**To:** Motor design
**Subject:** Kick-off, 85 mm stepping motor

A maker of linear slides and rotary tables wants a motor under its own label, built by us under contract. Its customers position loads without feedback. The product is a two-phase stepping motor with 1.8 degrees a step, a shaft at both ends and six loose leads. Volume is 30,000 a year.

**Performance**
- Hold 3.1 N m from a bipolar driver at 3.2 A a phase, and 2.2 N m from a unipolar driver at 4.5 A. Both are constant-current drivers on 24 V.
- Draw about 19 W at standstill, cold.
- Run up to 1,000 r/min.

**Fit**
- 85 mm frame with the NEMA 34 face: 73 mm pilot, 2 mm high, and four M6 bolts on a 69.6 mm square. Their nuts and 12 mm washers sit behind the flange.
- Both shaft ends are 12.7 mm in diameter. Couplings grip 22 mm with two set screws at a right angle. Leave at least 32 mm of shaft before the mounting face and 30 mm behind the body.
- Body no more than 75 mm long behind the mounting face. Mass no more than 2 kg.

**Loads and surroundings**
- 260 N sideways at the front shaft tip, and 17 N of thrust either way without shaft movement.
- Bearings to last 10,000 hours at that side load and 1,000 r/min.
- Indoor use up to 40 °C. Windings no hotter than 130 °C, and proof against 1 kV to the case.

**Cost and making**
Works cost should be 34 euros or less. We are a small-motor factory. The assembly line cannot shim motors or select parts to fit, and the tooling budget does not cover separate tools for pieces that do the same job.

**Design reasoning**

Depths count from the mounting face toward the rear.

**1. The side load sets the shaft and bearings**

The bearing centres lie at 6.5 and 55.5 mm, and the front tip is 37 mm before the face. A load of 260 N at the tip puts 260 × 43.5 / 49 = 231 N on the rear bearing and 260 + 231 = 491 N on the front one.

A bearing must pass over the 12.7 mm shaft end, so the smallest common bore is 15 mm. A thin 6802 has a dynamic rating near 2.1 kN and lasts (2,100/491)³ = 78 million turns, or 1,300 hours at 1,000 r/min. A 6002, rated near 5.6 kN, lasts 1,480 million turns, or 24,700 hours. I take the 6002 at both ends.

The shaft is most stressed where the 12.7 mm end meets the journal, 38 mm from the load: 260 × 38 / 201 mm³ = 49 MPa. Even if the sharp corner there triples it, it stays under 303's fatigue limit of about 240 MPa.

**2. 200 steps from one magnet**

A plain permanent-magnet rotor would need 100 poles for 1.8 degrees. Round a 52 mm rotor each would be only 1.6 mm wide, which is hard to magnetise cleanly. I choose the hybrid layout: two cores of 50 teeth with one axially magnetised ring between them. The cores stand half a tooth pitch apart.

The stator has eight poles. Their 45 degrees equal 6.25 tooth pitches, so neighbouring poles differ by the quarter pitch that two phases need. Four poles at 90 degrees would differ by half a pitch and leave no place for the second phase.

A second rotor unit would give more torque, but its magnet and cores add 27 mm. The body would grow from 66 to 93 mm, past the 75 mm limit.

**3. The stator steel is the housing**

A pole is 8.5 mm wide and sends half its flux each way, so the yoke needs 4.25 mm. Inside an 85 mm frame it gets 4.65 mm at the sides and about 4.3 mm at the corner notches. A 3 mm sleeve would leave under 2 mm at the sides. The painted stack therefore stays exposed between two brackets, which also saves a part.

The notched corners keep the body 6.5 mm from each mounting bolt's centre, enough for a 12 mm washer. Four M4 screws run through the shoulders beside the notches, on a 75 by 45 mm rectangle.

**4. Holding a 0.08 mm air gap without fitting**

Each bracket locates by a 52.14 mm spigot in the 52.16 mm stator bore. Its bearing bore is turned in the same chucking. Locating on the stack's outside would bring paint and stamping error into the gap.

Nominal radial shifts are 0.010 mm at the spigot, 0.010 mm at the outer ring, up to 0.013 mm of bearing play and 0.002 mm of shaft bending. That is 0.035 mm, which leaves 0.045 mm for runout. A 0.05 mm gap would leave only 0.015 mm.

**5. One winding for both drivers**

Each phase is two strands of 0.7 mm copper laid side by side through four poles, 23 turns each on every pole. One strand serves a unipolar half phase; both in series serve a bipolar driver. Halves wound one over the other would differ by about 15% in length and resistance.

A mean turn is 0.106 m, so a strand has 92 × 0.106 = 9.75 m and 0.0175 × 9.75 / 0.385 = 0.44 ohm. Two phases in series lose 2 × 3.2² × 0.88 = 18 W, and near 19 W with tracks and leads.

Moulded insulators enter from both ends and wall in the seven layers. A 3.1 mm mouth remains for the winding needle.

**6. A rotor that stays put under thrust**

The shaft is non-magnetic, because magnetic steel would short the two cores. Each core is pressed on to its own knurl. A 19.8 mm collar stops the first core and centres the magnet. It is 1.8 mm wide against the magnet's 2 mm, so both cores bear on the magnet.

The stack's height varies, and the line cannot shim. A wave spring behind the rear bearing takes this up. Its three nested turns give 50 N at 1.8 mm from a free height of 3 mm, or 42 N per mm. Tolerances may open the room to 2.35 mm, which still leaves 50 × 0.65 / 1.2 = 27 N. With the rear end down the spring must hold 17 N of thrust and 5.5 N of rotor, 22.5 N in all. A 40 N spring would leave under 22 N there and let the shaft give. The stiffer one costs slightly more bearing drag.

**7. Eight wire ends, six leads**

The strands end on eight pins in the rear insulator. A ring-shaped FR4 board joins them to the six leads and forms the centre taps. A tie inside a nylon bushing takes any pull before it reaches the solder.

**8. Spending on the fits only**

The cost aim rules out brackets milled from solid. At 30,000 a year, die-cast A380 pays. Only faces, fits and holes are machined.

**Making**
- Brackets: die-cast with draft, painted, then turned, drilled and, at the rear, tapped. The lead notch opens toward the stator, so it needs no side core.
- Stator and rotor sheets: 0.5 mm M400-50A, stamped and interlocked. The last sheet of each stack comes from the same die with its interlocks pierced through, so it needs no tool of its own.
- Insulators and bushing: injection moulded, in PA6-GF30 and PA6. The rear insulator also holds the pins and the board, so it has its own mould.
- Shaft: turned, knurled, milled to its flats and ground.
- Insulating ring: die-cut polyester film.
- Bought: bearings, N35SH magnet, spring, screws, pins, wire, leads, cord and warning label.

**Assembly**
1. Press the stator stack flat, paint its outside and hone the bore.
2. Push in the insulators and pins, wind both phases and solder the wraps.
3. Fit the board with its leads, then the tie and bushing.
4. Press the cores on the shaft with the magnet between them. Grind the teeth between centres and press on the bearings.
5. Put spring and film in the rear bracket and fit it to the stator.
6. Guide the unmagnetised rotor in from the front. A magnetised one would pull against the bore.
7. Fit the front bracket, tighten the screws crosswise and magnetise the closed motor. Stick the warning label on its rear face.

The bearings are greased for life. A worn motor is exchanged whole, since drawing out a magnetised rotor risks the teeth.

**Check against the brief**
- 1.8 degrees, two shaft ends, six leads: met.
- Holding torque: to be tested. I estimate 3.3 N m bipolar and 2.55 N m unipolar, so the bipolar margin is thin and needs a field calculation before the dies are cut.
- 19 W cold: met by calculation.
- 1,000 r/min: to be tested. The phases then cycle at 833 Hz, and an estimated 1.7 mH half phase has 8.9 ohm. Even without back-EMF, a 24 V square wave drives only 4/π × 24 / 8.9 = 3.4 A of the rated 4.5 A. A bipolar driver meets four times the inductance and drives only 0.86 A of its 3.2 A. Back-EMF cuts both further, so torque will be well below holding torque. The buyer must still say what torque its loads need at this speed.
- NEMA 34 face and 85 mm frame: met, with a 73 mm pilot 2 mm high and four 6.5 mm holes on a 69.6 mm square.
- Shaft ends: met, 37 mm in front (32 needed) and 34 mm behind (30 needed), with 25 mm flats for the 22 mm grip.
- Body length: met, 66 mm of the 75 allowed.
- Mass: met, about 1.7 kg against 2 kg. Stator steel is 0.61, copper 0.14, brackets 0.28, rotor with shaft 0.56 and the rest 0.12 kg.
- Side load and bearing life: met for the shaft at 49 MPa, and for bearing fatigue at 24,700 hours against 10,000. Grease life isn't shown. In a hot motor it can end first, so it must be worked out from the bearing maker's data. The air gap keeps 0.045 mm for runout at nominal fits; with every fit at its loose limit, it is to be added up and then tested.
- Thrust: met with the shaft level or upright, with at least 27 N of spring force against 22.5 N of thrust and rotor weight. Thrust together with the full side load: to be tested. A harder rearward push moves the rotor 0.5 mm at nominal sizes, until the bearing meets a shoulder. The rear core then still clears the spigot by 0.5 mm.
- Winding temperature: to be tested, with a vented guard on. Hot copper loses about 26 W. Over 0.037 m² at 10 W/m²K the case alone rises 70 K, so the mounting plate must help. Without it the case would reach 110 °C in a 40 °C room and burn a hand. A label on the rear face therefore warns of the hot surface and calls for a vented guard where hands can reach the motor. Still open: the plate size that keeps the windings within 130 °C has to be worked out, and the buyer asked to provide plate and guard.
- 1 kV: to be tested. The tightest places are in the rear bracket: the enamelled crossovers pass its outer wall at about 0.5 mm, and the bare soldered wraps stand 1.1 mm from its spigot ring.
- Works cost: not costed yet; parts and labour must be priced against the 34 euros before release. Cast brackets, the exposed stack, shared dies and standard bearings serve it.
- Known trade-off: the joints and the screw holes drilled through the rear bracket are not sealed, which suits indoor use only.

design.py (build123d, millimetres) builds the pieces and their assembly, and ends with product, the parts list, where each made piece names the folder of its shop programs. Its other words: bodies: what moves as one, the first standing still; joins: how the copies of a body hold; joints: a tree, each at 0 in the pose drawn; flexible: thin and springy; cables: drawn only; order: each copy with the way it comes from, and how far; show: about six seconds of the product at work; stands: false if it is held, hung or bolted down; mounted: what a wall, door or bench holds; in_place: wound, tied or threaded where it sits; carries: the load of its use; yearly: how many are made in a year; spec: the ratings, loads, sizes and flows of such a product; drives: what moves each axis; tools: tool points with their payload; tolerances: datums, sizes and fits that matter, by piece.

FILE: design.py
"""Two-phase hybrid stepping motor: 85 mm frame, 1.8 degrees a step, double shaft, six leads.

Pieces have the motor's axis as their z, which points to the rear. Depths count from the mounting face.
"""
from math import asin, cos, degrees, dist, radians, sin, tan

from build123d import *


# Frame
FRAME = 85
HALF = FRAME / 2
BODY_LENGTH = 66
SHOULDER = 26  # half the width of a side, between the corner notches
NOTCH = 29.5  # where the two walls of a notch meet
SHOULDER_R = 4
NOTCH_R = 3
STACK_FRONT = 15
STACK_LENGTH = 32
STACK_REAR = STACK_FRONT + STACK_LENGTH

# Mounting face: NEMA 34, with a 73 mm pilot and four holes on a square
FLANGE_T = 10
FLANGE_R = 7.5
FLANGE_EDGE_R = 1.5  # behind the ears
PILOT_D = 73
PILOT_H = 2
MOUNT_PITCH = 69.6
MOUNT_D = 6.5
MOUNT_CHAMFER = 0.4
SHAFT_HOLE_D = 16.5

# Case screws: JIS B 1111 pan head, M4 x 55
SCREW_PITCH = (75, 45)
SCREW_D = 4
SCREW_LENGTH = 55
SCREW_HEAD_D = 7
SCREW_HEAD_H = 2.6
SCREW_HOLE_D = 4.5
COUNTERBORE_D = 8
COUNTERBORE_DEPTH = 4
THREAD_PITCH = 0.7
TAP_DRILL_D = 3.3
THREAD_DEPTH = 14

# Die-cast brackets
WALL = 3
STOCK = 0.5  # on faces that are turned
BORE_STOCK = 0.25  # at the mouth of cored holes and the tip of the spigots
SHOULDER_STOCK = 0.3  # on the floors of the bearing bores
FRONT_DRAFT = 1.25
REAR_DRAFT = 2
CORE_DRAFT = 3
ROOM_DRAFT = 2.5
CAST_R = 1
ROOM_CORNER_R = 2.5
REAR_NOTCH_R = 8  # inside; it clears the winding's crossovers
REAR_EDGE_R = 2
FRONT_FLOOR = 2.5
REAR_FLOOR = BODY_LENGTH - WALL
BOSS_D = 8
HEAD_BOSS_D = 12
HEAD_BOSS_TOP = 7
HUB_D = 37
RIBS = 4
RIB_T = 2
RING_BORE = 47
SPIGOT_H = 1.5
SPIGOT_RELIEF = 0.5
SHIELD_RELIEF_D = 26
SHIELD_RELIEF = 0.7
LEAD_IN = 0.5
EDGE_BREAK = 0.3

# Laminations
STEEL = "electrical steel M400-50A"
SHEET = 0.5
STATOR_SHEETS = round(STACK_LENGTH / SHEET)
STACK_INSET = 0.25  # the stack lies this far inside the frame's nominal outline
POLES = 8
POLE_ANGLE = 360 / POLES
POLE_W = 8.5
SHOE_W = 14.4
SHOE_BACK = 28.9  # the neck behind each end tooth is 1.5 times as wide as the tooth
YOKE = 37.6  # from the axis to the back of the slots
SLOT_R = 0.5
POLE_TEETH = 5
ROTOR_TEETH = 50
TOOTH_ANGLE = 360 / ROTOR_TEETH
GROOVE_W = 1.9  # leaves teeth of 0.42 pitch
ROTOR_GROOVE_DEPTH = 1.4
STATOR_GROOVE_DEPTH = 1.1
ROTOR_D = 52
ROTOR_LEAD_IN = 0.4  # a chamfer on the end sheet of each core, which enters the stator first
AIR_GAP = 0.08  # outlasts the play of spigots and bearing bores, runout and the side load
BORE_D = ROTOR_D + 2 * AIR_GAP
SPIGOT_D = BORE_D - 0.02  # g6
INTERLOCK_D = 2.5
INTERLOCK_H = 0.25
INTERLOCK_GRIP = 0.02  # holds a stack together until brackets or shaft do
STATOR_INTERLOCK = 38.5
ROTOR_INTERLOCK = 19
INDEX_D = 3  # the press fixture's pins clock the cores by these holes
INDEX_PITCH = 30

# Rotor
CORE_SHEETS = 25  # leaves 1 mm to each spigot, twice the end float
CORE_LENGTH = CORE_SHEETS * SHEET
MAGNET_D = 48  # just inside the roots of the teeth
MAGNET_BORE = 20  # passes well clear of the knurl, on to the shaft's collar
MAGNET_T = 2
ROTOR_FRONT = STACK_FRONT + (STACK_LENGTH - MAGNET_T) / 2 - CORE_LENGTH
MAGNET_FRONT = ROTOR_FRONT + CORE_LENGTH
MAGNET_REAR = MAGNET_FRONT + MAGNET_T

# Bearings: 6002-2Z/C3, with a wave spring behind the rear one
BEARING_BORE = 15
BEARING_D = 32
BEARING_W = 9
INNER_RING_D = 20.4
OUTER_RING_BORE = 26.6
BALLS = 9
BALL_D = 4.76
BALL_CIRCLE = (BEARING_BORE + BEARING_D) / 2
SHIELD_BORE = 21
SHIELD_T = 0.3
HOUSING_D = BEARING_D + 0.02  # H7: the outer rings slide
FRONT_BEARING = 2
REAR_BEARING = 51
END_FLOAT = 0.5  # a push on the shaft moves the rotor this far, until the rear outer ring meets its shoulder
BEARING_STOP = REAR_BEARING + BEARING_W + END_FLOAT
SPRING_H = 1.8  # as fitted
SPRING_FREE = 3  # its travel takes up the scatter of the stack's height and of the bearings' widths
SPRING_SEAT = REAR_BEARING + BEARING_W + SPRING_H
SPRING_RECESS_D = 30
SPRING_D = (23.5, 29.5)
SPRING_T = 0.25
SPRING_WAVES = 3
SPRING_TURNS = 3  # of flat wire, nested
SPRING_PITCH = SPRING_T + 0.01

# Shaft: 1/2 inch ends, each with two flats at a right angle for a coupling's set screws
SHAFT_D = 12.7
FRONT_TIP = -37
REAR_TIP = BODY_LENGTH + 34
TIP_CHAMFER = 0.5
FLAT_ACROSS = 11.6  # from a flat to the far side
FLAT_LENGTH = 25
SHAFT_ANGLE = 40
CENTRE_D = 3.3
JOURNAL_D = BEARING_BORE + 0.005  # the middle of k5: the bearings keep their play when the stainless shaft is hot
JOURNAL_OVER = 1  # past the bearing
CORE_BORE = 18
CORE_SEAT_D = CORE_BORE + 0.04  # as turned; each core has a straight knurl of its own, whose crests rise to 18.25 and are drawn smooth
KNURL_DEPTH = 0.1
SEAT_LEAD = 1
COLLAR_D = MAGNET_BORE - 0.2  # between the cores: it stops the first and centres the magnet
COLLAR_W = MAGNET_T - 0.2  # so that both cores bear on the magnet
UNDERCUT_W = 1.1
UNDERCUT_DEPTH = 0.3

# Winding: two strands side by side run through the four poles of a phase without a cut
WIRE_D = 0.7  # the copper
ENAMEL_D = 0.73  # over its solderable enamel
WIRE_PITCH = 0.75  # as it lies
TURNS = 23  # of each strand on each pole
LAYERS = 7
LAYER_CORNERS = 14  # three and a half turns a layer
BUILD = LAYERS * WIRE_PITCH
TAIL_R = 0.7
STEP_R = 0.45  # where the wire turns aside to the next place on the pole
DROP = 2 * TAIL_R - WIRE_PITCH / 2  # behind the cheek's face, where the strands go down its slit
EXIT_Y = 1.6  # beside the slit, where they leave the coil
WRAPS = 3  # on a terminal pin
WRAP_PITCH = 0.9
PHASES = {"A": (4, 6, 0, 2), "B": (5, 7, 1, 3)}  # the poles in the order of winding

# Slot insulators
LINER_PLAY = 0.05  # at the root; the draft widens it toward the tip
LINER_T = 1.3
LINER_DEPTH = STACK_LENGTH / 2 - 0.3
MOULD_DRAFT = 0.5
CAP_H = 1.2
CAP_R = 1.15
CHEEK_H = CAP_H + BUILD
WINDOW_IN = SHOE_BACK + LINER_PLAY + LINER_T
WINDOW_OUT = YOKE - LINER_PLAY - LINER_T
FORMER = POLE_W / 2 + LINER_PLAY + LINER_T  # half the width of a lined pole
LIP_REACH = FORMER + BUILD  # liners and inner cheeks wall in every layer, and leave a mouth of 3.1 for the needle
SLIT_W = 2.4  # in one rear cheek of each pole, for the start of its coil
CROSSOVER_X = WINDOW_OUT + DROP
CROSSOVER_R = CROSSOVER_X - EXIT_Y - TAIL_R  # the wire's sweep round the outside of two posts is drawn as one arc
CROSSOVER_Z = {"A": CHEEK_H, "B": CHEEK_H + 2 * WIRE_PITCH}  # phase B is wound second, and lies on phase A
POST_D = 2
POST_CIRCLE = 36.6
POST_RIB_T = 2.2  # each post stands on a rib in a corner of the outer cheek
POST_RIB_L = 2.5
PEGS = (0, 2, 5, 7)  # these posts run on through the board, and enter it 1 mm before the pins do
PEG_H = 3

# Terminal pins, two on the inner cheek of the first and the last pole of each phase
PIN_D = 1
PIN_LENGTH = 12
PIN_POINT = 0.3
PIN_DEPTH = 4
PIN_BARBS = 1.15  # across two swaged barbs, which cut into the socket; the round shank does not stretch it
PIN_BARB_T = 0.1
PIN_BOSS_D = 3
WRAP_R = (PIN_D + WIRE_PITCH) / 2
PIN_X = WINDOW_IN - DROP - WRAP_R
PIN_Y = 7

# Connection board
BOARD_FRONT = 59.5
BOARD_T = 1.2
BOARD_FLATS = 75
BOARD_BORE = 55
BOARD_NOTCH_D = 11  # round the screw bosses
BOARD_CORNER_R = 3
PEG_HOLE_D = POST_D + 0.1
PIN_HOLE_D = PIN_D + 0.3
LEAD_HOLE_D = 1.2
LEAD_ROWS = {"A": -31.2, "B": -34}
LEAD_PAD_PITCH = 2.8
FILM_T = 0.25
FILM_FLATS = 73
FILM_BORE = 56

# Lead outlet
LEAD_D = 2
LEAD_DEPTH = 57
OUTLET_W = 11
OUTLET_END = LEAD_DEPTH + 4.5
OUTLET_R = 2
LIP = 1.5  # at each side of the bushing, behind the bracket's wall
BUSHING_PLAY = 0.1
BUSHING_WALL = 1.2
BUSHING_DRAFT = 1
BUSHING_X = -BOARD_FLATS / 2 - 0.15  # its back, which board and insulator stop
CUP_DEPTH = 3
BELL_MOUTH = 10  # degrees
CORD_D = 1
TIE_X = BUSHING_X - CUP_DEPTH + CORD_D / 2
LEAD_STRAIGHT_X = TIE_X + CORD_D / 2  # from here the leads run straight through tie and bushing

# Warning label, on the rear face above the shaft
LABEL = (40, 20)
LABEL_R = 2
LABEL_T = 0.1
LABEL_Y = -24


def turned(point, angle):
    """A point of the plane, turned about the axis."""
    x, y = point
    a = radians(angle)
    return x * cos(a) - y * sin(a), x * sin(a) + y * cos(a)


def lean(height, angle):
    return height * tan(radians(angle))


def level(depth):
    return Plane.XY.offset(depth)


SCREWS = [(i * SCREW_PITCH[0] / 2, j * SCREW_PITCH[1] / 2) for i, j in ((1, 1), (-1, 1), (-1, -1), (1, -1))]
MOUNTS = [turned((MOUNT_PITCH / 2, MOUNT_PITCH / 2), a) for a in range(0, 360, 90)]
STATOR_INTERLOCKS = [turned((STATOR_INTERLOCK, 0), k * POLE_ANGLE) for k in range(POLES)]
ROTOR_INTERLOCKS = [turned((ROTOR_INTERLOCK, 0), 45 + a) for a in range(0, 360, 90)]
INDEX_HOLES = [(INDEX_PITCH / 2, 0), (-INDEX_PITCH / 2, 0)]
POSTS = [turned((POST_CIRCLE, 0), (k + 0.5) * POLE_ANGLE) for k in range(POLES)]
PEG_PLACES = [POSTS[k] for k in PEGS]
GROOVE_ANGLES = [k * POLE_ANGLE + (n - (POLE_TEETH - 2) / 2) * TOOTH_ANGLE for k in range(POLES) for n in range(POLE_TEETH - 1)]
START_POLES = [poles[0] for poles in PHASES.values()]
FINISH_POLES = [poles[-1] for poles in PHASES.values()]
PINS = {(pole, lane): turned((PIN_X, lane * PIN_Y), pole * POLE_ANGLE) for pole in START_POLES + FINISH_POLES for lane in (-1, 1)}
LEADS = {"black": ("A", -1), "yellow": ("A", 0), "green": ("A", 1), "red": ("B", -1), "white": ("B", 0), "blue": ("B", 1)}  # row and column
LEAD_PADS = {colour: (LEAD_ROWS[phase], column * LEAD_PAD_PITCH) for colour, (phase, column) in LEADS.items()}


def cross_corners(inset, shoulder_r, notch_r):
    """The body's outline behind the flange, as corners (x, y, radius)."""
    slope = (NOTCH - SHOULDER) / (HALF - NOTCH)
    drop = inset * (1 + slope**2) ** 0.5
    side, shoulder, notch = HALF - inset, SHOULDER + inset * slope - drop, NOTCH - drop / (1 + slope)
    quarter = [((side, shoulder), shoulder_r), ((notch, notch), notch_r), ((shoulder, side), shoulder_r)]
    return [(*turned(p, a), r) for a in range(0, 360, 90) for p, r in quarter]


def rounded(corners):
    """A face from corners (x, y, radius)."""
    with BuildSketch() as sketch:
        Polygon(*[c[:2] for c in corners], align=None)
        for radius in {c[2] for c in corners} - {0}:
            fillet([v for v in sketch.vertices() if any(c[2] == radius and dist(c[:2], (v.X, v.Y)) < 1e-4 for c in corners)], radius)
    return sketch.sketch


def octagon_corners(flats, radius):
    return [(*turned((flats / 2, lean(flats / 2, POLE_ANGLE / 2)), k * POLE_ANGLE), radius) for k in range(POLES)]


def disc(diameter, depth):
    with BuildSketch(level(depth)) as sketch:
        Circle(diameter / 2)
    return sketch.sketch


def section(points):
    """A half section from points (radius, depth), to revolve."""
    with BuildSketch(Plane.XZ) as sketch:
        Polygon(*points, align=None)
    return sketch.sketch


# ---------------------------------------------------------------- brackets
def coil_room(depth, notch_r):
    """The hollow between rim and spigot ring, at its mouth."""
    with BuildSketch(level(depth)) as room:
        add(rounded(cross_corners(WALL, ROOM_CORNER_R, notch_r)))
        with Locations(*SCREWS):
            Circle(BOSS_D / 2, mode=Mode.SUBTRACT)
        fillet([v for v in room.vertices() if any(abs(dist(s, (v.X, v.Y)) - BOSS_D / 2) < 1e-4 for s in SCREWS)], ROOM_CORNER_R)
    return room.sketch


def hub_pockets(depth, ring_r):
    """The pockets between bearing hub, spigot ring and their ribs, at their mouth."""
    with BuildSketch(level(depth)) as pockets:
        Circle(ring_r)
        Circle(HUB_D / 2, mode=Mode.SUBTRACT)
        with PolarLocations(ring_r, RIBS, 45):
            Rectangle(ring_r, RIB_T, mode=Mode.SUBTRACT)
        fillet(pockets.vertices(), 1.6)
    return pockets.sketch


def drafted(sketch, height, angle, end_r=0):
    """A level sketch drawn out along z (against it, if height is negative), narrowing by the draft angle; its far edge may be rounded."""
    way = 1 if height > 0 else -1
    with BuildPart() as body:
        extrude(sketch, abs(height), dir=(0, 0, way))
        walls = [f for f in body.faces() if abs(f.normal_at().Z) < 0.5]
        draft(walls, Plane(origin=(0, 0, sketch.vertices()[0].Z), z_dir=(0, 0, way)), angle)
        if end_r:
            fillet(body.edges().group_by(Axis.Z)[-1 if way > 0 else 0], end_r)
    return body.part


def spigot_ring(face, floor, hub_top, way):
    """Spigot ring, ribs and the solid bearing hub as cast. They stand on the floor; way points from the stator to it."""
    top = face - way * (SPIGOT_H + STOCK)
    outer, inner = SPIGOT_D / 2 + BORE_STOCK, RING_BORE / 2
    foot = outer + lean(abs(floor - top), ROOM_DRAFT)
    step = inner - lean(abs(hub_top - top), CORE_DRAFT)
    with BuildPart() as ring:
        with BuildSketch(Plane.XZ) as half:
            Polygon((inner, top), (outer, top), (foot, floor), (foot + 2 * CAST_R, floor), (foot + 2 * CAST_R, floor + way),
                    (0, floor + way), (0, hub_top), (step, hub_top), align=None)
            fillet(half.vertices().sort_by_distance((foot, floor))[0], CAST_R)
        revolve(axis=Axis.Z)
        for pocket in hub_pockets(hub_top, step - 0.2).faces():
            add(drafted(pocket, floor - hub_top, CORE_DRAFT, 0.8), mode=Mode.SUBTRACT)
    return ring.part


def hub_core(hub_top, seat, relief_d, floor, outside, way):
    """Bearing bore, the recess behind its shoulder and the shaft hole as cast."""
    bore, shelf = HOUSING_D / 2 - BORE_STOCK, seat - way * SHOULDER_STOCK
    relief, hole = relief_d / 2, SHAFT_HOLE_D / 2 - BORE_STOCK
    return Plane.XZ * rounded([(0, hub_top, 0), (bore, hub_top, 0), (bore - lean(abs(shelf - hub_top), CORE_DRAFT), shelf, 0.6), (relief, shelf, 0),
                               (relief - 0.6, floor, 0.6), (hole, floor, 0), (hole - 0.3, outside, 0), (0, outside, 0)])


def stator_side_cuts(face, hub_top, seat, outside, way):
    """What the lathe takes from the stator's side: rim, spigot, bearing bore and shaft hole, in one chucking."""
    tip, past, spigot, bore = face - way * SPIGOT_H, face - way * 2 * SPIGOT_H, SPIGOT_D / 2, HOUSING_D / 2
    relief, hole = face + way * SPIGOT_RELIEF, SHAFT_HOLE_D / 2
    return section([(0, past), (FRAME, past), (FRAME, face), (YOKE - 5, face), (YOKE - 5, relief), (spigot, relief), (spigot, tip + way * EDGE_BREAK),
                    (spigot - EDGE_BREAK, tip), (bore + LEAD_IN, tip), (bore + LEAD_IN, hub_top), (bore, hub_top + way * LEAD_IN),
                    (bore, seat), (hole, seat), (hole, outside), (0, outside)])


FRONT_HUB_TOP = FRONT_BEARING + BEARING_W + 1
REAR_HUB_TOP = REAR_BEARING - 1


def pilot_casting():
    return drafted(disc(PILOT_D + 2 * STOCK, -STOCK), STOCK - PILOT_H, 5)


def counterbore_cores():
    core = drafted(disc(COUNTERBORE_D - 2 * BORE_STOCK, -STOCK), COUNTERBORE_DEPTH, 4.5, STOCK)
    return [Pos(x, y) * core for x, y in SCREWS]


def front_casting():
    mouth = STACK_FRONT + STOCK
    with BuildSketch(level(-STOCK)) as flange:
        RectangleRounded(FRAME, FRAME, FLANGE_R)
    with BuildSketch(level(FRONT_FLOOR)) as head_bosses:
        with Locations(*SCREWS):
            Circle(HEAD_BOSS_D / 2)
    room = drafted(coil_room(mouth, NOTCH_R + WALL), FRONT_FLOOR - mouth, CORE_DRAFT, CAST_R)
    room -= [drafted(boss, HEAD_BOSS_TOP - FRONT_FLOOR, CORE_DRAFT, CAST_R / 2) for boss in head_bosses.faces()]
    mount_core = drafted(disc(MOUNT_D - 2 * BORE_STOCK, FLANGE_T), -FLANGE_T - STOCK, CORE_DRAFT)
    screw_core = drafted(disc(SCREW_HOLE_D - 2 * BORE_STOCK, mouth), COUNTERBORE_DEPTH - STOCK - mouth, ROOM_DRAFT)
    with BuildPart() as casting:
        add(drafted(flange.sketch, FLANGE_T + STOCK, FRONT_DRAFT, FLANGE_EDGE_R))
        add(drafted(level(-STOCK) * rounded(cross_corners(0, SHOULDER_R, NOTCH_R)), mouth + STOCK, FRONT_DRAFT))
        add(pilot_casting())
        add(room, mode=Mode.SUBTRACT)
        add(spigot_ring(STACK_FRONT, FRONT_FLOOR, FRONT_HUB_TOP, -1))
        revolve(hub_core(FRONT_HUB_TOP, FRONT_BEARING, SHIELD_RELIEF_D, FRONT_BEARING - SHIELD_RELIEF, -PILOT_H, -1), Axis.Z, mode=Mode.SUBTRACT)
        add(counterbore_cores(), mode=Mode.SUBTRACT)
        with Locations(*MOUNTS):
            add(mount_core, mode=Mode.SUBTRACT)
        with Locations(*SCREWS):
            add(screw_core, mode=Mode.SUBTRACT)
    return casting.part


def make_front_bracket():
    with BuildPart() as bracket:
        add(front_casting())
        revolve(stator_side_cuts(STACK_FRONT, FRONT_HUB_TOP, FRONT_BEARING, -PILOT_H, -1), Axis.Z, mode=Mode.SUBTRACT)
        pilot = PILOT_D / 2
        revolve(section([(pilot - EDGE_BREAK, -PILOT_H), (pilot, EDGE_BREAK - PILOT_H), (pilot, 0), (FRAME, 0), (FRAME, -PILOT_H)]), Axis.Z, mode=Mode.SUBTRACT)
        with Locations(*[Location((x, y, 0), (180, 0, 0)) for x, y in MOUNTS]):
            CounterSinkHole(MOUNT_D / 2, MOUNT_D / 2 + MOUNT_CHAMFER, counter_sink_angle=90)
        with Locations(*[Location((x, y, 0), (180, 0, 0)) for x, y in SCREWS]):
            CounterBoreHole(SCREW_HOLE_D / 2, COUNTERBORE_D / 2, COUNTERBORE_DEPTH)
    return bracket.part


def rear_outside():
    mouth = STACK_REAR - STOCK
    return drafted(level(mouth) * rounded(cross_corners(0, SHOULDER_R, NOTCH_R)), BODY_LENGTH - mouth, REAR_DRAFT, REAR_EDGE_R)


def rear_casting():
    mouth = STACK_REAR - STOCK
    with BuildPart() as casting:
        add(rear_outside())
        add(drafted(coil_room(mouth, REAR_NOTCH_R), REAR_FLOOR - mouth, ROOM_DRAFT, CAST_R), mode=Mode.SUBTRACT)
        add(spigot_ring(STACK_REAR, REAR_FLOOR, REAR_HUB_TOP, 1))
        revolve(hub_core(REAR_HUB_TOP, BEARING_STOP, SPRING_RECESS_D - 2 * STOCK, SPRING_SEAT - SHOULDER_STOCK, BODY_LENGTH, 1), Axis.Z, mode=Mode.SUBTRACT)
        extrude(Plane.YZ.offset(-HALF - 1) * outlet(0, mouth), 2 * WALL, dir=(1, 0, 0), mode=Mode.SUBTRACT)
    return casting.part


def outlet(grow, start, lip=0):
    """The notch for the lead bushing, as a face across and in depth; open toward the stator."""
    half, end = OUTLET_W / 2 + grow + lip, OUTLET_END + grow
    mouth = half + lean(OUTLET_END - start, CORE_DRAFT)
    return rounded([(-mouth, start, 0), (mouth, start, 0), (half, end, OUTLET_R + grow), (-half, end, OUTLET_R + grow)])


def make_rear_bracket():
    with BuildPart() as bracket:
        add(rear_casting())
        revolve(stator_side_cuts(STACK_REAR, REAR_HUB_TOP, BEARING_STOP, BODY_LENGTH, 1), Axis.Z, mode=Mode.SUBTRACT)
        extrude(disc(SPRING_RECESS_D, BEARING_STOP), SPRING_SEAT - BEARING_STOP, mode=Mode.SUBTRACT)
        with Locations(*[Location((x, y, STACK_REAR), (180, 0, 0)) for x, y in SCREWS]):
            Hole(TAP_DRILL_D / 2)
            CounterSinkHole(SCREW_D / 2, SCREW_D / 2 + EDGE_BREAK, THREAD_DEPTH, counter_sink_angle=90)
    return bracket.part


# ---------------------------------------------------------------- laminations
def slot_corners():
    """One winding slot, from the pole along x to the next, as corners (x, y, radius)."""
    half = [(BORE_D / 2 - 3, SHOE_W / 2, 0), (SHOE_BACK, SHOE_W / 2, SLOT_R), (SHOE_BACK, POLE_W / 2, SLOT_R), (YOKE, POLE_W / 2, SLOT_R)]
    back = (YOKE, lean(YOKE, POLE_ANGLE / 2), SLOT_R)
    return [*half, back, *[(*turned((x, -y), POLE_ANGLE), r) for x, y, r in reversed(half)]]


def stator_sheet():
    with BuildSketch() as sheet:
        add(rounded(cross_corners(STACK_INSET, SHOULDER_R, NOTCH_R)))
        Circle(BORE_D / 2, mode=Mode.SUBTRACT)
        with PolarLocations(0, POLES):
            add(rounded(slot_corners()), mode=Mode.SUBTRACT)
        with Locations(*[Rot(Z=a) * Pos(X=BORE_D / 2) for a in GROOVE_ANGLES]):
            SlotOverall(2 * STATOR_GROOVE_DEPTH, GROOVE_W, mode=Mode.SUBTRACT)
        with Locations(*SCREWS):
            Circle(SCREW_HOLE_D / 2, mode=Mode.SUBTRACT)
    return sheet.sketch


def rotor_sheet():
    with BuildSketch() as sheet:
        Circle(ROTOR_D / 2)
        with PolarLocations(ROTOR_D / 2, ROTOR_TEETH, TOOTH_ANGLE / 2):
            SlotOverall(2 * ROTOR_GROOVE_DEPTH, GROOVE_W, mode=Mode.SUBTRACT)
        Circle(CORE_BORE / 2, mode=Mode.SUBTRACT)
        with Locations(*INDEX_HOLES):
            Circle(INDEX_D / 2, mode=Mode.SUBTRACT)
    return sheet.sketch


def lamination(sheet, interlocks, last):
    """Half-sheared pegs press into the pits of the next sheet; the last of a stack has holes for them."""
    with BuildPart() as piece:
        extrude(sheet, SHEET, dir=(0, 0, 1))
        with BuildSketch():
            with Locations(*interlocks):
                Circle((INTERLOCK_D - INTERLOCK_GRIP) / 2)
        extrude(amount=SHEET if last else INTERLOCK_H, mode=Mode.SUBTRACT)
        if not last:
            with BuildSketch(level(SHEET)):
                with Locations(*interlocks):
                    Circle(INTERLOCK_D / 2)
            extrude(amount=INTERLOCK_H)
    return piece.part


def make_stator_lamination():
    return lamination(stator_sheet(), STATOR_INTERLOCKS, False)


def make_stator_end_lamination():
    return lamination(stator_sheet(), STATOR_INTERLOCKS, True)


def make_rotor_lamination():
    return lamination(rotor_sheet(), ROTOR_INTERLOCKS, False)


def make_rotor_end_lamination():
    with BuildPart() as piece:
        add(lamination(rotor_sheet(), ROTOR_INTERLOCKS, True))
        rim = ROTOR_D / 2
        revolve(section([(rim + ROTOR_LEAD_IN, SHEET - 2 * ROTOR_LEAD_IN), (rim + ROTOR_LEAD_IN, SHEET), (rim - ROTOR_LEAD_IN, SHEET)]), Axis.Z, mode=Mode.SUBTRACT)
    return piece.part


# ---------------------------------------------------------------- insulators and winding; z = 0 is the stack's end face
def lip_end(x):
    """The lips of two neighbouring poles end parallel to each other."""
    return LIP_REACH - lean(WINDOW_IN - x, POLE_ANGLE / 2)


def liner_corners():
    """The wall that lines one slot, open at its mouth."""
    def side(inset, r):
        lip = SHOE_BACK + inset
        half = [(lip, lip_end(lip), 0), (lip, POLE_W / 2 + inset, r), (YOKE - inset, POLE_W / 2 + inset, r)]
        back = (YOKE - inset, lean(YOKE - inset, POLE_ANGLE / 2), 0)
        return [*half, back, *[(*turned((x, -y), POLE_ANGLE), r) for x, y, r in reversed(half)]]
    return side(LINER_PLAY, SLOT_R + 0.1) + side(LINER_PLAY + LINER_T, 0)[::-1]


def insulator():
    with BuildSketch() as outer_cheek:
        add(rounded(octagon_corners(2 * (YOKE - LINER_PLAY), 0)))
        add(rounded(octagon_corners(2 * WINDOW_OUT, 0)), mode=Mode.SUBTRACT)
    back = WINDOW_IN - LINER_T
    inner_cheek = rounded([(back, -lip_end(back), 0), (WINDOW_IN, -LIP_REACH, 0), (WINDOW_IN, LIP_REACH, 0), (back, lip_end(back), 0)])
    cap = rounded([(-FORMER, 0, 0), (FORMER, 0, 0), (FORMER, CAP_H, CAP_R), (-FORMER, CAP_H, CAP_R)])
    with BuildPart() as pole:
        extrude(Plane.YZ.offset(back + 0.1) * cap, WINDOW_OUT - WINDOW_IN + 1.5 * LINER_T, dir=(1, 0, 0))
        add(drafted(inner_cheek, CHEEK_H, MOULD_DRAFT))
        add(drafted(rounded(liner_corners()), -LINER_DEPTH, MOULD_DRAFT))
    with BuildPart() as piece:
        add(drafted(outer_cheek.sketch, CHEEK_H, MOULD_DRAFT))
        with PolarLocations(0, POLES):
            add(pole.part)
    return piece.part


def make_front_insulator():
    return insulator()


def make_rear_insulator():
    """With a slit for the start of each coil, posts for the crossovers and the board, and sockets for the terminal pins."""
    post_h = BOARD_FRONT - STACK_REAR - CHEEK_H
    with BuildSketch() as rib_foot:
        with Locations((POST_CIRCLE + POST_RIB_L / 2, 0)):
            SlotCenterToCenter(POST_RIB_L, POST_RIB_T)
    rib = drafted(rib_foot.sketch, CHEEK_H, MOULD_DRAFT)
    post = drafted(disc(POST_D, CHEEK_H), post_h, MOULD_DRAFT)
    peg = drafted(disc(POST_D, CHEEK_H), post_h + PEG_H, MOULD_DRAFT, LEAD_IN)
    boss = drafted(disc(PIN_BOSS_D, 0), CHEEK_H, MOULD_DRAFT)
    with BuildSketch(level(CHEEK_H)) as slit_mouth:
        Rectangle(2 * LINER_T, SLIT_W)
    slit = drafted(slit_mouth.sketch, -BUILD, MOULD_DRAFT)
    cheeks = [WINDOW_IN - LINER_T / 2 if pole in START_POLES else WINDOW_OUT + LINER_T / 2 for pole in range(POLES)]
    with BuildPart() as piece:
        add(insulator())
        with Locations(*[Rot(Z=pole * POLE_ANGLE) * Pos(X=x) for pole, x in enumerate(cheeks)]):
            add(slit, mode=Mode.SUBTRACT)
        with PolarLocations(0, POLES, POLE_ANGLE / 2):
            add(rib)
        with Locations(*[place for place in POSTS if place not in PEG_PLACES]):
            add(post)
        with Locations(*PEG_PLACES):
            add(peg)
        with Locations(*PINS.values()):
            add(boss)
        with Locations(*[(x, y, CHEEK_H) for x, y in PINS.values()]):
            CounterSinkHole(PIN_D / 2, PIN_D / 2 + PIN_POINT, PIN_DEPTH, counter_sink_angle=90)
    return piece.part


# A strand's way is a list of corners: (point, bend radius, step along the pole).
def corner(point, radius=TAIL_R, step=(0, 0, 0)):
    return Vector(point), radius, Vector(step)


def over(layer):
    return (layer + 0.5) * WIRE_PITCH


def mirrored(corners, side):
    return [(Vector(p.X, side * p.Y, p.Z), radius, step) for p, radius, step in corners]


def backward(corners):
    return [(point + step, radius, -step) for point, radius, step in reversed(corners)]


def coil_turns(x, way):
    """The turns on the pole along x, from the place x; the first layer steps outward if way is 1. The last one ends in the slot."""
    corners = []
    for n in range(4 * TURNS - 1):
        layer, count = divmod(n, LAYER_CORNERS)
        onward = layer + (count == LAYER_CORNERS - 1)  # the last corner of a layer climbs to the next
        across, along = (layer, onward) if n % 2 == 0 else (onward, layer)
        y = (FORMER + over(along)) * (1 if n % 4 < 2 else -1)
        z = CAP_H + over(across) if n % 4 in (0, 3) else -STACK_LENGTH - CAP_H - over(across)
        # once a turn the pair steps on by its own width; the tight first layer takes two corners for it
        step = way * (WIRE_PITCH * (count % 4 >= 2) if layer == 0 else 2 * WIRE_PITCH * (count % 4 == 2) * (-1) ** layer)
        corners.append(corner((x, y, z), CAP_H + over(layer), (step, 0, 0)))
        x += step
    return corners


def wrap(point, side):
    """From a point of the pole along x to the terminal pin on that side, and up round it to the wire's end."""
    centre, rise = Vector(PIN_X, PIN_Y, point.Z), Vector(0, 0, WRAP_PITCH / 4)
    aim = centre - Vector(point.X, side * point.Y, point.Z)
    way = aim.normalized().rotate(Axis.Z, -degrees(asin(WRAP_R / aim.length)))
    first = (way + way.rotate(Axis.Z, -90)) * WRAP_R
    corners = [corner(centre + first.rotate(Axis.Z, 90 * n) + rise * n, step=rise) for n in range(4 * WRAPS)]
    return mirrored([*corners, corner(centre + first + rise * 4 * WRAPS)], side)


def winding_corners(phase, lane):
    """From the start pin on that side of the pole along x, through four poles, each wound the other way, to the finish pin on the same side."""
    corners, z = [], CHEEK_H + over(0)
    for n, pole in enumerate(PHASES[phase]):
        hand = -1 if n % 2 else 1
        cheek, way = (WINDOW_OUT, -1) if n else (WINDOW_IN, 1)
        # down the cheek's slit, and in to the first layer
        top = Vector(cheek - way * DROP, lane * WIRE_PITCH / 2, z)
        x, bottom = cheek + way * over(lane != hand), CAP_H + over(0)
        here = backward(wrap(top, lane)) if pole in START_POLES else []
        here += [corner(top), corner((top.X, top.Y, bottom)), corner((x, top.Y, bottom)), *mirrored(coil_turns(x, way), hand)]
        # out of the slot and over the coil; the outer strand takes the upper place on the posts
        outer = x > cheek + way * WIRE_PITCH
        lane = 1 if outer else -1
        point, _, step = here[-1]
        if pole in FINISH_POLES:
            top = Vector(point.X + step.X, point.Y, CHEEK_H + over(0))
            here += [corner(top), *wrap(top, -lane)]
        else:
            x, z = point.X + step.X, CROSSOVER_Z[phase] + over(outer)
            here += [corner((x, point.Y, z)), corner((x, EXIT_Y, z)), corner((CROSSOVER_X, EXIT_Y, z)), corner((CROSSOVER_X, CROSSOVER_X, z), CROSSOVER_R)]
        corners += [(p.rotate(Axis.Z, 2 * n * POLE_ANGLE), radius, step.rotate(Axis.Z, 2 * n * POLE_ANGLE)) for p, radius, step in here]
    return corners


def winding_runs(corners):
    return [b - a - step for (a, _, step), (b, _, _) in zip(corners, corners[1:])]


def winding_bends(corners):
    """The corners as plain bends (point, tangent length). One that steps on is a quarter of a helix, in four arcs."""
    ways = [run.normalized() for run in winding_runs(corners)]
    bends = []
    for (point, radius, step), way_in, way_out in zip(corners[1:], ways, ways[1:]):
        reach = lean(radius, way_in.get_angle(way_out) / 2)
        if step.length < 1e-6:
            bends.append((point, reach))
        else:
            start, end = point - way_in * reach, point + way_out * reach + step
            leg_in, leg_out = (way * lean(radius, 22.5) + step / 4 for way in (way_in, way_out))
            ease = lean(STEP_R, way_in.get_angle(leg_in) / 2)
            bends += [(start, ease), (start + leg_in, leg_in.length - ease), (end - leg_out, leg_out.length - ease), (end, ease)]
    return [(corners[0][0], 0), *bends, (corners[-1][0], 0)]


def winding_path(phase, lane):
    bends = winding_bends(winding_corners(phase, lane))
    here, edges = bends[0][0], []
    for (before, _), (point, reach), (after, _) in zip(bends, bends[1:], bends[2:]):
        way_in, way_out = (point - before).normalized(), (after - point).normalized()
        start, end = point - way_in * reach, point + way_out * reach
        if (start - here).length > 1e-6:
            edges.append(Edge.make_line(here, start))
        edges.append(Edge.make_tangent_arc(start, way_in, end))
        here = end
    return [*edges, Edge.make_line(here, bends[-1][0])]


def coil_strand(phase, lane):
    edges = winding_path(phase, lane)
    with BuildPart() as wire:
        with BuildSketch(Plane(edges[0] @ 0, z_dir=edges[0] % 0)):
            Circle(ENAMEL_D / 2)
        sweep(path=Wire(edges), clean=False)
    return wire.part


def make_first_strand_a():
    return coil_strand("A", -1)


def make_second_strand_a():
    return coil_strand("A", 1)


def make_first_strand_b():
    return coil_strand("B", -1)


def make_second_strand_b():
    return coil_strand("B", 1)


def board_outline():
    with BuildSketch() as outline:
        add(rounded(octagon_corners(BOARD_FLATS, BOARD_CORNER_R)))
        with Locations(*SCREWS):
            Circle(BOARD_NOTCH_D / 2, mode=Mode.SUBTRACT)
    return outline.sketch


def make_connection_board():
    with BuildPart() as board:
        with BuildSketch():
            add(board_outline())
            Circle(BOARD_BORE / 2, mode=Mode.SUBTRACT)
            with Locations(*PEG_PLACES):
                Circle(PEG_HOLE_D / 2, mode=Mode.SUBTRACT)
            with Locations(*PINS.values()):
                Circle(PIN_HOLE_D / 2, mode=Mode.SUBTRACT)
            with Locations(*LEAD_PADS.values()):
                Circle(LEAD_HOLE_D / 2, mode=Mode.SUBTRACT)
        extrude(amount=BOARD_T)
    return board.part


def make_insulating_ring():
    with BuildPart() as ring:
        with BuildSketch():
            add(rounded(octagon_corners(FILM_FLATS, BOARD_CORNER_R)))
            Circle(FILM_BORE / 2, mode=Mode.SUBTRACT)
        extrude(amount=FILM_T)
    return ring.part


# ---------------------------------------------------------------- lead bushing; z = 0 is its back, z points out and y is the depth
def bushing_cup():
    inset = BUSHING_PLAY + BUSHING_WALL
    return drafted(outlet(-inset, STACK_REAR + BUSHING_WALL), CUP_DEPTH, BUSHING_DRAFT)


def make_lead_bushing():
    """A stiff cup in the rear bracket's notch. The tie bears on its floor, and its lips on the inside of the bracket's wall."""
    def up_to_wall(outline, height, angle):
        with BuildPart() as body:
            add(drafted(outline, 2 * WALL, BUSHING_DRAFT))
            split(bisect_by=Plane((0, STACK_REAR - STOCK, height), z_dir=(0, lean(1, angle), 1)), keep=Keep.BOTTOM)
        return body.part
    with BuildSketch(level(CUP_DEPTH)) as lead_way:
        with Locations((0, LEAD_DEPTH)):
            RectangleRounded(3 * LEAD_D + BUSHING_PLAY, 2 * LEAD_D + BUSHING_PLAY, LEAD_D / 2)
    with BuildPart() as bushing:
        add(up_to_wall(outlet(-BUSHING_PLAY, STACK_REAR, LIP), HALF - WALL + BUSHING_X, ROOM_DRAFT))
        add(up_to_wall(outlet(-BUSHING_PLAY, STACK_REAR), HALF + BUSHING_X, REAR_DRAFT))
        add(bushing_cup(), mode=Mode.SUBTRACT)
        add(drafted(lead_way.sketch, WALL, -BELL_MOUTH), mode=Mode.SUBTRACT)
    return bushing.part


# ---------------------------------------------------------------- shaft
def shaft_half(tip, shoulder, collar, way):
    """Points (radius, depth) from a tip over journal and core seat to the collar; way points inward."""
    end, journal, seat = SHAFT_D / 2, JOURNAL_D / 2, CORE_SEAT_D / 2
    groove, step = BEARING_BORE / 2 - UNDERCUT_DEPTH, shoulder - way * (BEARING_W + JOURNAL_OVER)
    return [
        (CENTRE_D / 2, tip), (end - TIP_CHAMFER, tip), (end, tip + way * TIP_CHAMFER), (end, step),
        (journal - LEAD_IN, step), (journal, step + way * JOURNAL_OVER), (journal, shoulder - way * UNDERCUT_W), (groove, shoulder - way * UNDERCUT_W), (groove, shoulder),
        (seat - EDGE_BREAK, shoulder), (seat, shoulder + way * SEAT_LEAD), (seat, collar),
        (COLLAR_D / 2 - EDGE_BREAK, collar), (COLLAR_D / 2, collar + way * EDGE_BREAK),
    ]


CENTRE_DEPTH = CENTRE_D / 2 / tan(radians(30))


def make_shaft():
    front = shaft_half(FRONT_TIP, FRONT_BEARING + BEARING_W, MAGNET_FRONT, 1)
    rear = shaft_half(REAR_TIP, REAR_BEARING, MAGNET_FRONT + COLLAR_W, -1)
    with BuildPart() as shaft:
        revolve(section([(0, FRONT_TIP + CENTRE_DEPTH), *front, *rear[::-1], (0, REAR_TIP - CENTRE_DEPTH)]), Axis.Z)
        with BuildSketch(level(FRONT_TIP), level(REAR_TIP - FLAT_LENGTH)):
            with PolarLocations(FLAT_ACROSS, 2, angular_range=180):
                Rectangle(SHAFT_D, SHAFT_D)
        extrude(amount=FLAT_LENGTH, mode=Mode.SUBTRACT)
    return shaft.part


# ---------------------------------------------------------------- bought parts
def make_magnet():
    with BuildPart() as magnet:
        with BuildSketch():
            Circle(MAGNET_D / 2)
            Circle(MAGNET_BORE / 2, mode=Mode.SUBTRACT)
        extrude(amount=MAGNET_T)
    return magnet.part


def bearing_ring(bore, outside, seat):
    """A ring with its raceway; seat is the diameter whose edges are broken."""
    with BuildPart() as ring:
        with BuildSketch():
            Circle(outside / 2)
            Circle(bore / 2, mode=Mode.SUBTRACT)
        extrude(amount=BEARING_W)
        chamfer(ring.edges().filter_by(GeomType.CIRCLE).filter_by(lambda e: abs(e.radius - seat / 2) < 1e-6), EDGE_BREAK)
        with Locations((0, 0, BEARING_W / 2)):
            Torus(BALL_CIRCLE / 2, BALL_D / 2 + 0.01, mode=Mode.SUBTRACT)
    return ring.part


def make_bearing_inner_ring():
    return bearing_ring(BEARING_BORE, INNER_RING_D, BEARING_BORE)


def make_bearing_outer_ring():
    """With its balls, cage and both shields."""
    with BuildPart() as ring:
        add(bearing_ring(OUTER_RING_BORE, BEARING_D, BEARING_D))
        with BuildSketch(level(SHIELD_T), level(BEARING_W - 2 * SHIELD_T)):
            Circle(OUTER_RING_BORE / 2)
            Circle(SHIELD_BORE / 2, mode=Mode.SUBTRACT)
        extrude(amount=SHIELD_T)
        with BuildSketch(level(SHIELD_T)):
            Circle(BALL_CIRCLE / 2 + SHIELD_T)
            Circle(BALL_CIRCLE / 2 - SHIELD_T, mode=Mode.SUBTRACT)
        extrude(amount=BEARING_W / 2)
        with Locations((0, 0, BEARING_W / 2)):
            with PolarLocations(BALL_CIRCLE / 2, BALLS, 10):
                Sphere(BALL_D / 2)
    return ring.part


def make_wave_spring():
    """As fitted, between the rear outer ring and the floor of the recess behind it. Each turn climbs on to its own start in its last half wave."""
    rise, half_wave = (SPRING_H - SPRING_T - (SPRING_TURNS - 1) * SPRING_PITCH) / 2, 180 // SPRING_WAVES
    def height(angle):
        turn, within = divmod(angle, 360)
        climb = (1 - cos(radians(SPRING_WAVES * max(0, within + half_wave - 360)))) / 2
        return rise * (1 - cos(radians(SPRING_WAVES * angle))) + (turn + climb) * SPRING_PITCH
    def rim(d, start):
        return Edge.make_spline([Vector(*turned((d / 2, 0), a), height(a)) for a in range(start, start + 181, 5)])
    with BuildPart() as spring:
        for start in range(0, 360 * SPRING_TURNS, 180):
            add(Solid.extrude(Face.make_surface_from_curves(rim(SPRING_D[0], start), rim(SPRING_D[1], start)), (0, 0, SPRING_T)))
    return spring.part


def make_case_screw():
    head, shank = SCREW_HEAD_D / 2, SCREW_D / 2
    with BuildPart() as screw:
        with BuildSketch(Plane.XZ):
            with BuildLine():
                Polyline((0, SCREW_HEAD_H), (0, -SCREW_LENGTH), (shank - 0.45, -SCREW_LENGTH), (shank, 0.45 - SCREW_LENGTH), (shank, 0), (head, 0), (head, 1.5))
                TangentArc((0, SCREW_HEAD_H), (head, 1.5), tangent=(1, 0))
            make_face()
        revolve(axis=Axis.Z)
        # cross recess H2
        with BuildSketch(Plane.XZ, Plane.YZ):
            Polygon((-2.6, SCREW_HEAD_H + 0.3), (-0.7, 0.3), (0.7, 0.3), (2.6, SCREW_HEAD_H + 0.3), align=None)
        extrude(amount=0.5, both=True, mode=Mode.SUBTRACT)
    return screw.part


def make_terminal_pin():
    with BuildPart() as pin:
        extrude(disc(PIN_D, 0), PIN_LENGTH)
        chamfer(pin.edges().filter_by(GeomType.CIRCLE), PIN_POINT)
        with BuildSketch(Plane.XZ):
            with Locations((0, PIN_DEPTH / 2)):
                Trapezoid(PIN_BARBS, PIN_DEPTH / 2, 85, rotation=180)
        extrude(amount=PIN_BARB_T / 2, both=True)
    return pin.part


def make_lead_tie():
    with BuildPart() as tie:
        with BuildSketch(mode=Mode.PRIVATE) as loop:
            RectangleRounded(3 * LEAD_D + CORD_D, 2 * LEAD_D + CORD_D, (LEAD_D + CORD_D) / 2)
        path = loop.sketch.wire()
        with BuildSketch(Plane(path @ 0, z_dir=path % 0)):
            Circle(CORD_D / 2)
        sweep(path=path)
    return tie.part


def make_warning_label():
    with BuildPart() as label:
        with BuildSketch():
            RectangleRounded(*LABEL, LABEL_R)
        extrude(amount=LABEL_T)
    return label.part


MOTOR = Location((0, 0, HALF), (-90, 0, 0))


def at(depth, angle=0, x=0, y=0):
    return MOTOR * Location((x, y, depth), (0, 0, angle))

if __name__ == "__main__":
    stator_lamination, rotor_lamination, rotor_end = make_stator_lamination(), make_rotor_lamination(), make_rotor_end_lamination()
    pin, screw = make_terminal_pin(), make_case_screw()
    inner_ring, outer_ring = make_bearing_inner_ring(), make_bearing_outer_ring()
    cores = [(ROTOR_FRONT, 0), (MAGNET_REAR, TOOTH_ANGLE / 2)]  # north and south, half a tooth apart
    assembly = Compound(children=[
        at(0) * make_front_bracket(),  # Front bracket-1
        at(0) * make_rear_bracket(),  # Rear bracket-1
        *[at(STACK_FRONT + k * SHEET) * stator_lamination for k in range(STATOR_SHEETS - 1)],  # Stator lamination
        at(STACK_REAR - SHEET) * make_stator_end_lamination(),  # Stator end lamination-1
        at(STACK_FRONT) * Rot(X=180) * make_front_insulator(),  # Front insulator-1
        at(STACK_REAR) * make_rear_insulator(),  # Rear insulator-1
        *[at(STACK_REAR + CHEEK_H - PIN_DEPTH, 0, x, y) * pin for x, y in PINS.values()],  # Terminal pin
        at(STACK_REAR, PHASES["A"][0] * POLE_ANGLE) * make_first_strand_a(),  # First coil strand A-1
        at(STACK_REAR, PHASES["A"][0] * POLE_ANGLE) * make_second_strand_a(),  # Second coil strand A-1
        at(STACK_REAR, PHASES["B"][0] * POLE_ANGLE) * make_first_strand_b(),  # First coil strand B-1
        at(STACK_REAR, PHASES["B"][0] * POLE_ANGLE) * make_second_strand_b(),  # Second coil strand B-1
        at(BOARD_FRONT) * make_connection_board(),  # Connection board-1
        at(REAR_FLOOR - FILM_T) * make_insulating_ring(),  # Insulating ring-1
        at(0, -90, BUSHING_X) * Rot(X=90) * make_lead_bushing(),  # Lead bushing-1
        at(LEAD_DEPTH, 0, TIE_X) * Rot(Y=90) * Rot(Z=90) * make_lead_tie(),  # Lead tie-1
        at(0, SHAFT_ANGLE) * make_shaft(),  # Shaft-1
        *[at(front + k * SHEET, angle) * rotor_lamination for front, angle in cores for k in range(CORE_SHEETS - 1)],  # Rotor lamination
        *[at(front + CORE_LENGTH - SHEET, angle) * rotor_end for front, angle in cores],  # Rotor end lamination
        at(MAGNET_FRONT) * make_magnet(),  # Magnet-1
        *[at(depth) * inner_ring for depth in (FRONT_BEARING, REAR_BEARING)],  # Bearing inner ring
        *[at(depth) * outer_ring for depth in (FRONT_BEARING, REAR_BEARING)],  # Bearing outer ring
        at(REAR_BEARING + BEARING_W) * make_wave_spring(),  # Wave spring-1
        *[at(COUNTERBORE_DEPTH, 30, x, y) * Rot(X=180) * screw for x, y in SCREWS],  # Case screw
        at(BODY_LENGTH, 0, 0, LABEL_Y) * make_warning_label(),  # Warning label-1
    ])


def copies(name, count):
    return [f"{name}-{n}" for n in range(1, count + 1)]


def one_by_one(names, way, travel):
    return [{"put": [name], "from": way, "travel": travel} for name in names]


def world(x, y, depth):
    return [x, depth, HALF - y]


LOOP = [(-50, 56.5, 45.5), (-54.5, 58, 54), (-53, 63, 63), (-47.5, 72, 69.5), (-38, 84, 75), (-28, 97, 80), (-18, 108, 78),
        (-11.5, 116, 66), (-13, 118, 52), (-19, 116, 37), (-28, 108, 25), (-37.5, 98, 24.5), (-46, 90, 30)]

LOOP_TWIST = 35
LEAD_COLOURS = {"green": "#2fae7a", "yellow": "#e9e07a", "black": "#151515", "red": "#d63a56", "white": "#f0f0ec", "blue": "#1f7fd0"}


def lead(colour):
    (x, y), (phase, column) = LEAD_PADS[colour], LEADS[colour]
    across, row = column * LEAD_D, LEAD_D / 2 if phase == "B" else -LEAD_D / 2
    out = Vector(-1, 0, 0)
    pad, inside = Vector(world(x, y, BOARD_FRONT)), Vector(world(LEAD_STRAIGHT_X, across, LEAD_DEPTH + row))
    chord = (inside - pad).normalized()
    points = [(pad, chord * 2 * chord.dot(out) - out), (inside, out), (world(-HALF, across, LEAD_DEPTH + row), out)]
    spine = [Vector(world(-HALF, 0, LEAD_DEPTH)), *map(Vector, LOOP), 2 * Vector(LOOP[-1]) - Vector(LOOP[-2])]
    side = Vector(0, 1, 0)
    for n, (before, here, after) in enumerate(zip(spine, spine[1:], spine[2:])):
        way = (after - before).normalized()
        side = (side - way * side.dot(way)).normalized()
        u, v = turned((row, across), n * LOOP_TWIST)
        points.append((here + (side * u + way.cross(side) * v) * 1.1, way))
    return {"d": LEAD_D, "finish": f"{LEAD_COLOURS[colour]} plastic", "through": [["frame", list(point), list(way.normalized())] for point, way in points]}


FROM_FRONT, FROM_REAR = [0, -1, 0], [0, 1, 0]
STATOR = [*copies("Stator lamination", STATOR_SHEETS - 1), "Stator end lamination-1"]
ROTOR_SHEETS = copies("Rotor lamination", 2 * (CORE_SHEETS - 1))
NORTH = [*ROTOR_SHEETS[: CORE_SHEETS - 1], "Rotor end lamination-1"]
SOUTH = [*ROTOR_SHEETS[CORE_SHEETS - 1 :], "Rotor end lamination-2"]
STRANDS = {f"{name} coil strand {phase}": (phase, lane) for phase in PHASES for name, lane in (("First", -1), ("Second", 1))}
TERMINALS = dict(zip(PINS, copies("Terminal pin", len(PINS))))
PAINT = "#3f4a59 paint"
BEARING = f"deep groove ball bearing 6002-2Z/C3, {BEARING_BORE} x {BEARING_D} x {BEARING_W}"
STEP = TOOTH_ANGLE / 4
SIDE_LOAD = 260  # N at the tip
THRUST = 17  # N
TIP = world(0, 0, FRONT_TIP)

product = {
    "name": "Hybrid stepping motor, 85 mm, double shaft",
    "yearly": 30000,
    "pieces": {
        "Front bracket": {"folder": "front_bracket", "material": "aluminium A380", "finish": "aluminium"},  # bare on face and pilot; its sides have the rear bracket's paint
        "Rear bracket": {"folder": "rear_bracket", "material": "aluminium A380", "finish": PAINT},
        "Stator lamination": {"folder": "stator_lamination", "material": STEEL, "finish": "black paint"},
        "Stator end lamination": {"folder": "stator_end_lamination", "material": STEEL, "finish": "black paint"},
        "Front insulator": {"folder": "front_insulator", "material": "PA6-GF30", "finish": "white plastic"},
        "Rear insulator": {"folder": "rear_insulator", "material": "PA6-GF30", "finish": "white plastic"},
        "First coil strand A": {"folder": "first_strand_a", "material": "copper", "finish": "copper", "flexible": True},
        "Second coil strand A": {"folder": "second_strand_a", "material": "copper", "finish": "copper", "flexible": True},
        "First coil strand B": {"folder": "first_strand_b", "material": "copper", "finish": "copper", "flexible": True},
        "Second coil strand B": {"folder": "second_strand_b", "material": "copper", "finish": "copper", "flexible": True},
        "Terminal pin": {"bought": f"bobbin terminal pin {PIN_D} x {PIN_LENGTH}, tinned, pointed, barbed", "material": "brass C260", "finish": "nickel", "grams": 0.08},
        "Connection board": {"folder": "connection_board", "material": "FR4", "finish": "green plastic"},
        "Insulating ring": {"folder": "insulating_ring", "material": "PET", "finish": "white plastic"},  # self-adhesive film
        "Lead bushing": {"folder": "lead_bushing", "material": "PA6", "finish": "black plastic"},
        "Shaft": {"folder": "shaft", "material": "stainless steel 303", "finish": "stainless steel"},
        "Rotor lamination": {"folder": "rotor_lamination", "material": STEEL, "finish": "steel"},
        "Rotor end lamination": {"folder": "rotor_end_lamination", "material": STEEL, "finish": "steel"},
        "Magnet": {"bought": f"NdFeB ring magnet {MAGNET_D} x {MAGNET_BORE} x {MAGNET_T}, N35SH, axial", "finish": "nickel", "grams": 22},  # magnetised in the closed motor
        "Bearing inner ring": {"bought": BEARING, "material": "bearing steel 100Cr6", "finish": "steel", "grams": 9},
        "Bearing outer ring": {"bought": BEARING, "material": "bearing steel 100Cr6", "finish": "steel", "grams": 21},
        "Wave spring": {"bought": f"wave spring washer {SPRING_D[1]} x {SPRING_D[0]} x {SPRING_T}, {SPRING_TURNS} nested turns, free height {SPRING_FREE}, 50 N at {SPRING_H}", "material": "spring steel", "finish": "blackened steel", "flexible": True, "grams": 1.5},
        "Case screw": {"bought": f"pan head screw M{SCREW_D}x{SCREW_LENGTH}, cross recess PH2, JIS B 1111, with locking patch", "material": "bolt steel 23MnB4", "finish": "zinc steel", "grams": 5.3,
                       "threads": [{"male": True, "d": SCREW_D, "pitch": THREAD_PITCH, "from": [0, 0, 0], "to": [0, 0, -SCREW_LENGTH]}]},
        "Lead tie": {"bought": "polyester lacing cord 1 mm", "material": "fabric", "finish": "white fabric", "grams": 0.1},
        "Warning label": {"bought": f"self-adhesive polyester label {LABEL[0]} x {LABEL[1]}, for 150 °C, printed with the hot-surface sign and 'Hot surface. Fit a vented guard where hands can reach.'", "material": "PET", "finish": "#f2c200 plastic", "grams": 0.1},
    },
    "bodies": {"frame": ["Front bracket-1"], "rotor": ["Shaft-1", *NORTH, *SOUTH, "Magnet-1", *copies("Bearing inner ring", 2)]},
    "joins": [
        *[[sheet, "Shaft-1", "press"] for sheet in NORTH + SOUTH],
        ["Magnet-1", NORTH[-1], "glue"], ["Magnet-1", SOUTH[0], "glue"],
        *[[ring, "Shaft-1", "press"] for ring in copies("Bearing inner ring", 2)],
        *[[pin, "Rear insulator-1", "press"] for pin in TERMINALS.values()],
        *[[f"{strand}-1", TERMINALS[PHASES[phase][end], lane], "solder"] for strand, (phase, lane) in STRANDS.items() for end in (0, -1)],
        *[[pin, "Connection board-1", "solder"] for pin in TERMINALS.values()],
        ["Insulating ring-1", "Rear bracket-1", "glue"],
        ["Warning label-1", "Rear bracket-1", "glue"],
    ],
    "joints": [{"name": "shaft", "type": "hinge", "on": "frame", "moves": "rotor", "at": world(0, 0, 0), "axis": FROM_FRONT}],
    "drives": [{"joint": "shaft", "by": [STATOR[STATOR_SHEETS // 4], NORTH[CORE_SHEETS // 2]], "rated": 2.2, "peak": 3.1, "speed": 6000}],
    "tools": [{"on": "Shaft-1", "at": TIP, "payload_kg": round(SIDE_LOAD / 9.81, 1)}],
    # Supply: an outside constant-current driver on 24 V (24 to 48 V bipolar). The motor has no sensor, brake or stop circuit.
    # Phase A, poles 4 6 0 2: black and green, centre tap yellow. Phase B, poles 5 7 1 3: red and blue, centre tap white.
    # Each half phase takes 4.5 A in 0.48 ohm; a whole phase 3.18 A. The leads are 20 AWG and end loose, for the driver's terminals.
    "cables": [lead(colour) for colour in LEADS],
    "order": [
        {"put": STATOR[:1]},
        *one_by_one(STATOR[1:], FROM_REAR, 5),
        # The stack is now pressed flat, painted outside, and honed in one pass
        {"put": ["Front insulator-1"], "from": FROM_FRONT, "travel": 20},
        {"put": ["Rear insulator-1"], "from": FROM_REAR, "travel": 20},
        {"put": list(TERMINALS.values()), "from": FROM_REAR, "travel": 10},
        *[{"put": [f"{strand}-1"], "in_place": "wound"} for strand in STRANDS],  # then the eight wraps are dip-soldered, which strips their enamel
        {"put": ["Connection board-1"], "from": FROM_REAR, "travel": 10},  # with its leads, over the pegs and then the pins
        {"put": ["Lead tie-1"], "in_place": "tied"},
        {"put": ["Lead bushing-1"], "from": [-1, 0, 0], "travel": 10},  # over the leads
        {"group": "rear end", "steps": [
            {"put": ["Rear bracket-1"]},
            *one_by_one(["Wave spring-1", "Insulating ring-1"], FROM_FRONT, 25),
        ]},
        {"put": ["@rear end"], "from": FROM_REAR, "travel": 25},
        {"group": "rotor", "steps": [
            {"put": ["Shaft-1"]},
            *one_by_one(NORTH[::-1], FROM_FRONT, 75),  # each core from its own end, on to a fresh knurl
            *one_by_one(["Magnet-1", *SOUTH], FROM_REAR, 75),
            # Both cores are now ground between the shaft's centres, true to its journals, and cleaned
            {"put": ["Bearing inner ring-1", "Bearing outer ring-1"], "from": FROM_FRONT, "travel": 55},
            {"put": ["Bearing inner ring-2", "Bearing outer ring-2"], "from": FROM_REAR, "travel": 55},
        ]},
        {"put": ["@rotor"], "from": FROM_FRONT, "travel": 100},  # not yet magnetised, and between centres: the rear one reaches through the bracket's shaft hole
        {"put": ["Front bracket-1"], "from": FROM_FRONT, "travel": 60},
        {"put": copies("Case screw", 4), "from": FROM_FRONT, "travel": 65},  # 1.5 N m, crosswise
        {"put": ["Warning label-1"], "from": FROM_REAR, "travel": 10},  # after magnetising
    ],
    "show": [
        *[{"move": {"shaft": n * STEP}, "seconds": 0.2} for n in range(1, 5)],
        *[{"move": {"shaft": steps * STEP}, "seconds": 0.6} for steps in (50, 100, 150, 200)],
        {"move": {"shaft": 600 * STEP}, "seconds": 1.3, "steady": True},
        {"move": {"shaft": 0}, "seconds": 1.7},
    ],
    "tolerances": {"Shaft": {"features": [{"at": [JOURNAL_D / 2, 0, depth + BEARING_W / 2], "size": "js5"} for depth in (FRONT_BEARING, REAR_BEARING)]}},  # k5 on the bearings' bore
    "carries": [{"on": ["Shaft-1"], "newtons": SIDE_LOAD}],
    "stands": False,
    "mounted": ["Front bracket-1"],
    "spec": {
        "size": [FRAME, REAR_TIP - FRONT_TIP, FRAME], "grams": 1700, "volts": 24, "watts": 19,
        "mates": [["Front bracket-1", "NEMA 34"]],
        "loads": [{"on": "Shaft-1", "newtons": SIDE_LOAD, "way": [0, 0, -1], "at": TIP}, {"on": "Shaft-1", "newtons": THRUST, "way": FROM_REAR, "at": TIP}, {"joint": "shaft", "newton_metres": 3.1}],
    },
}
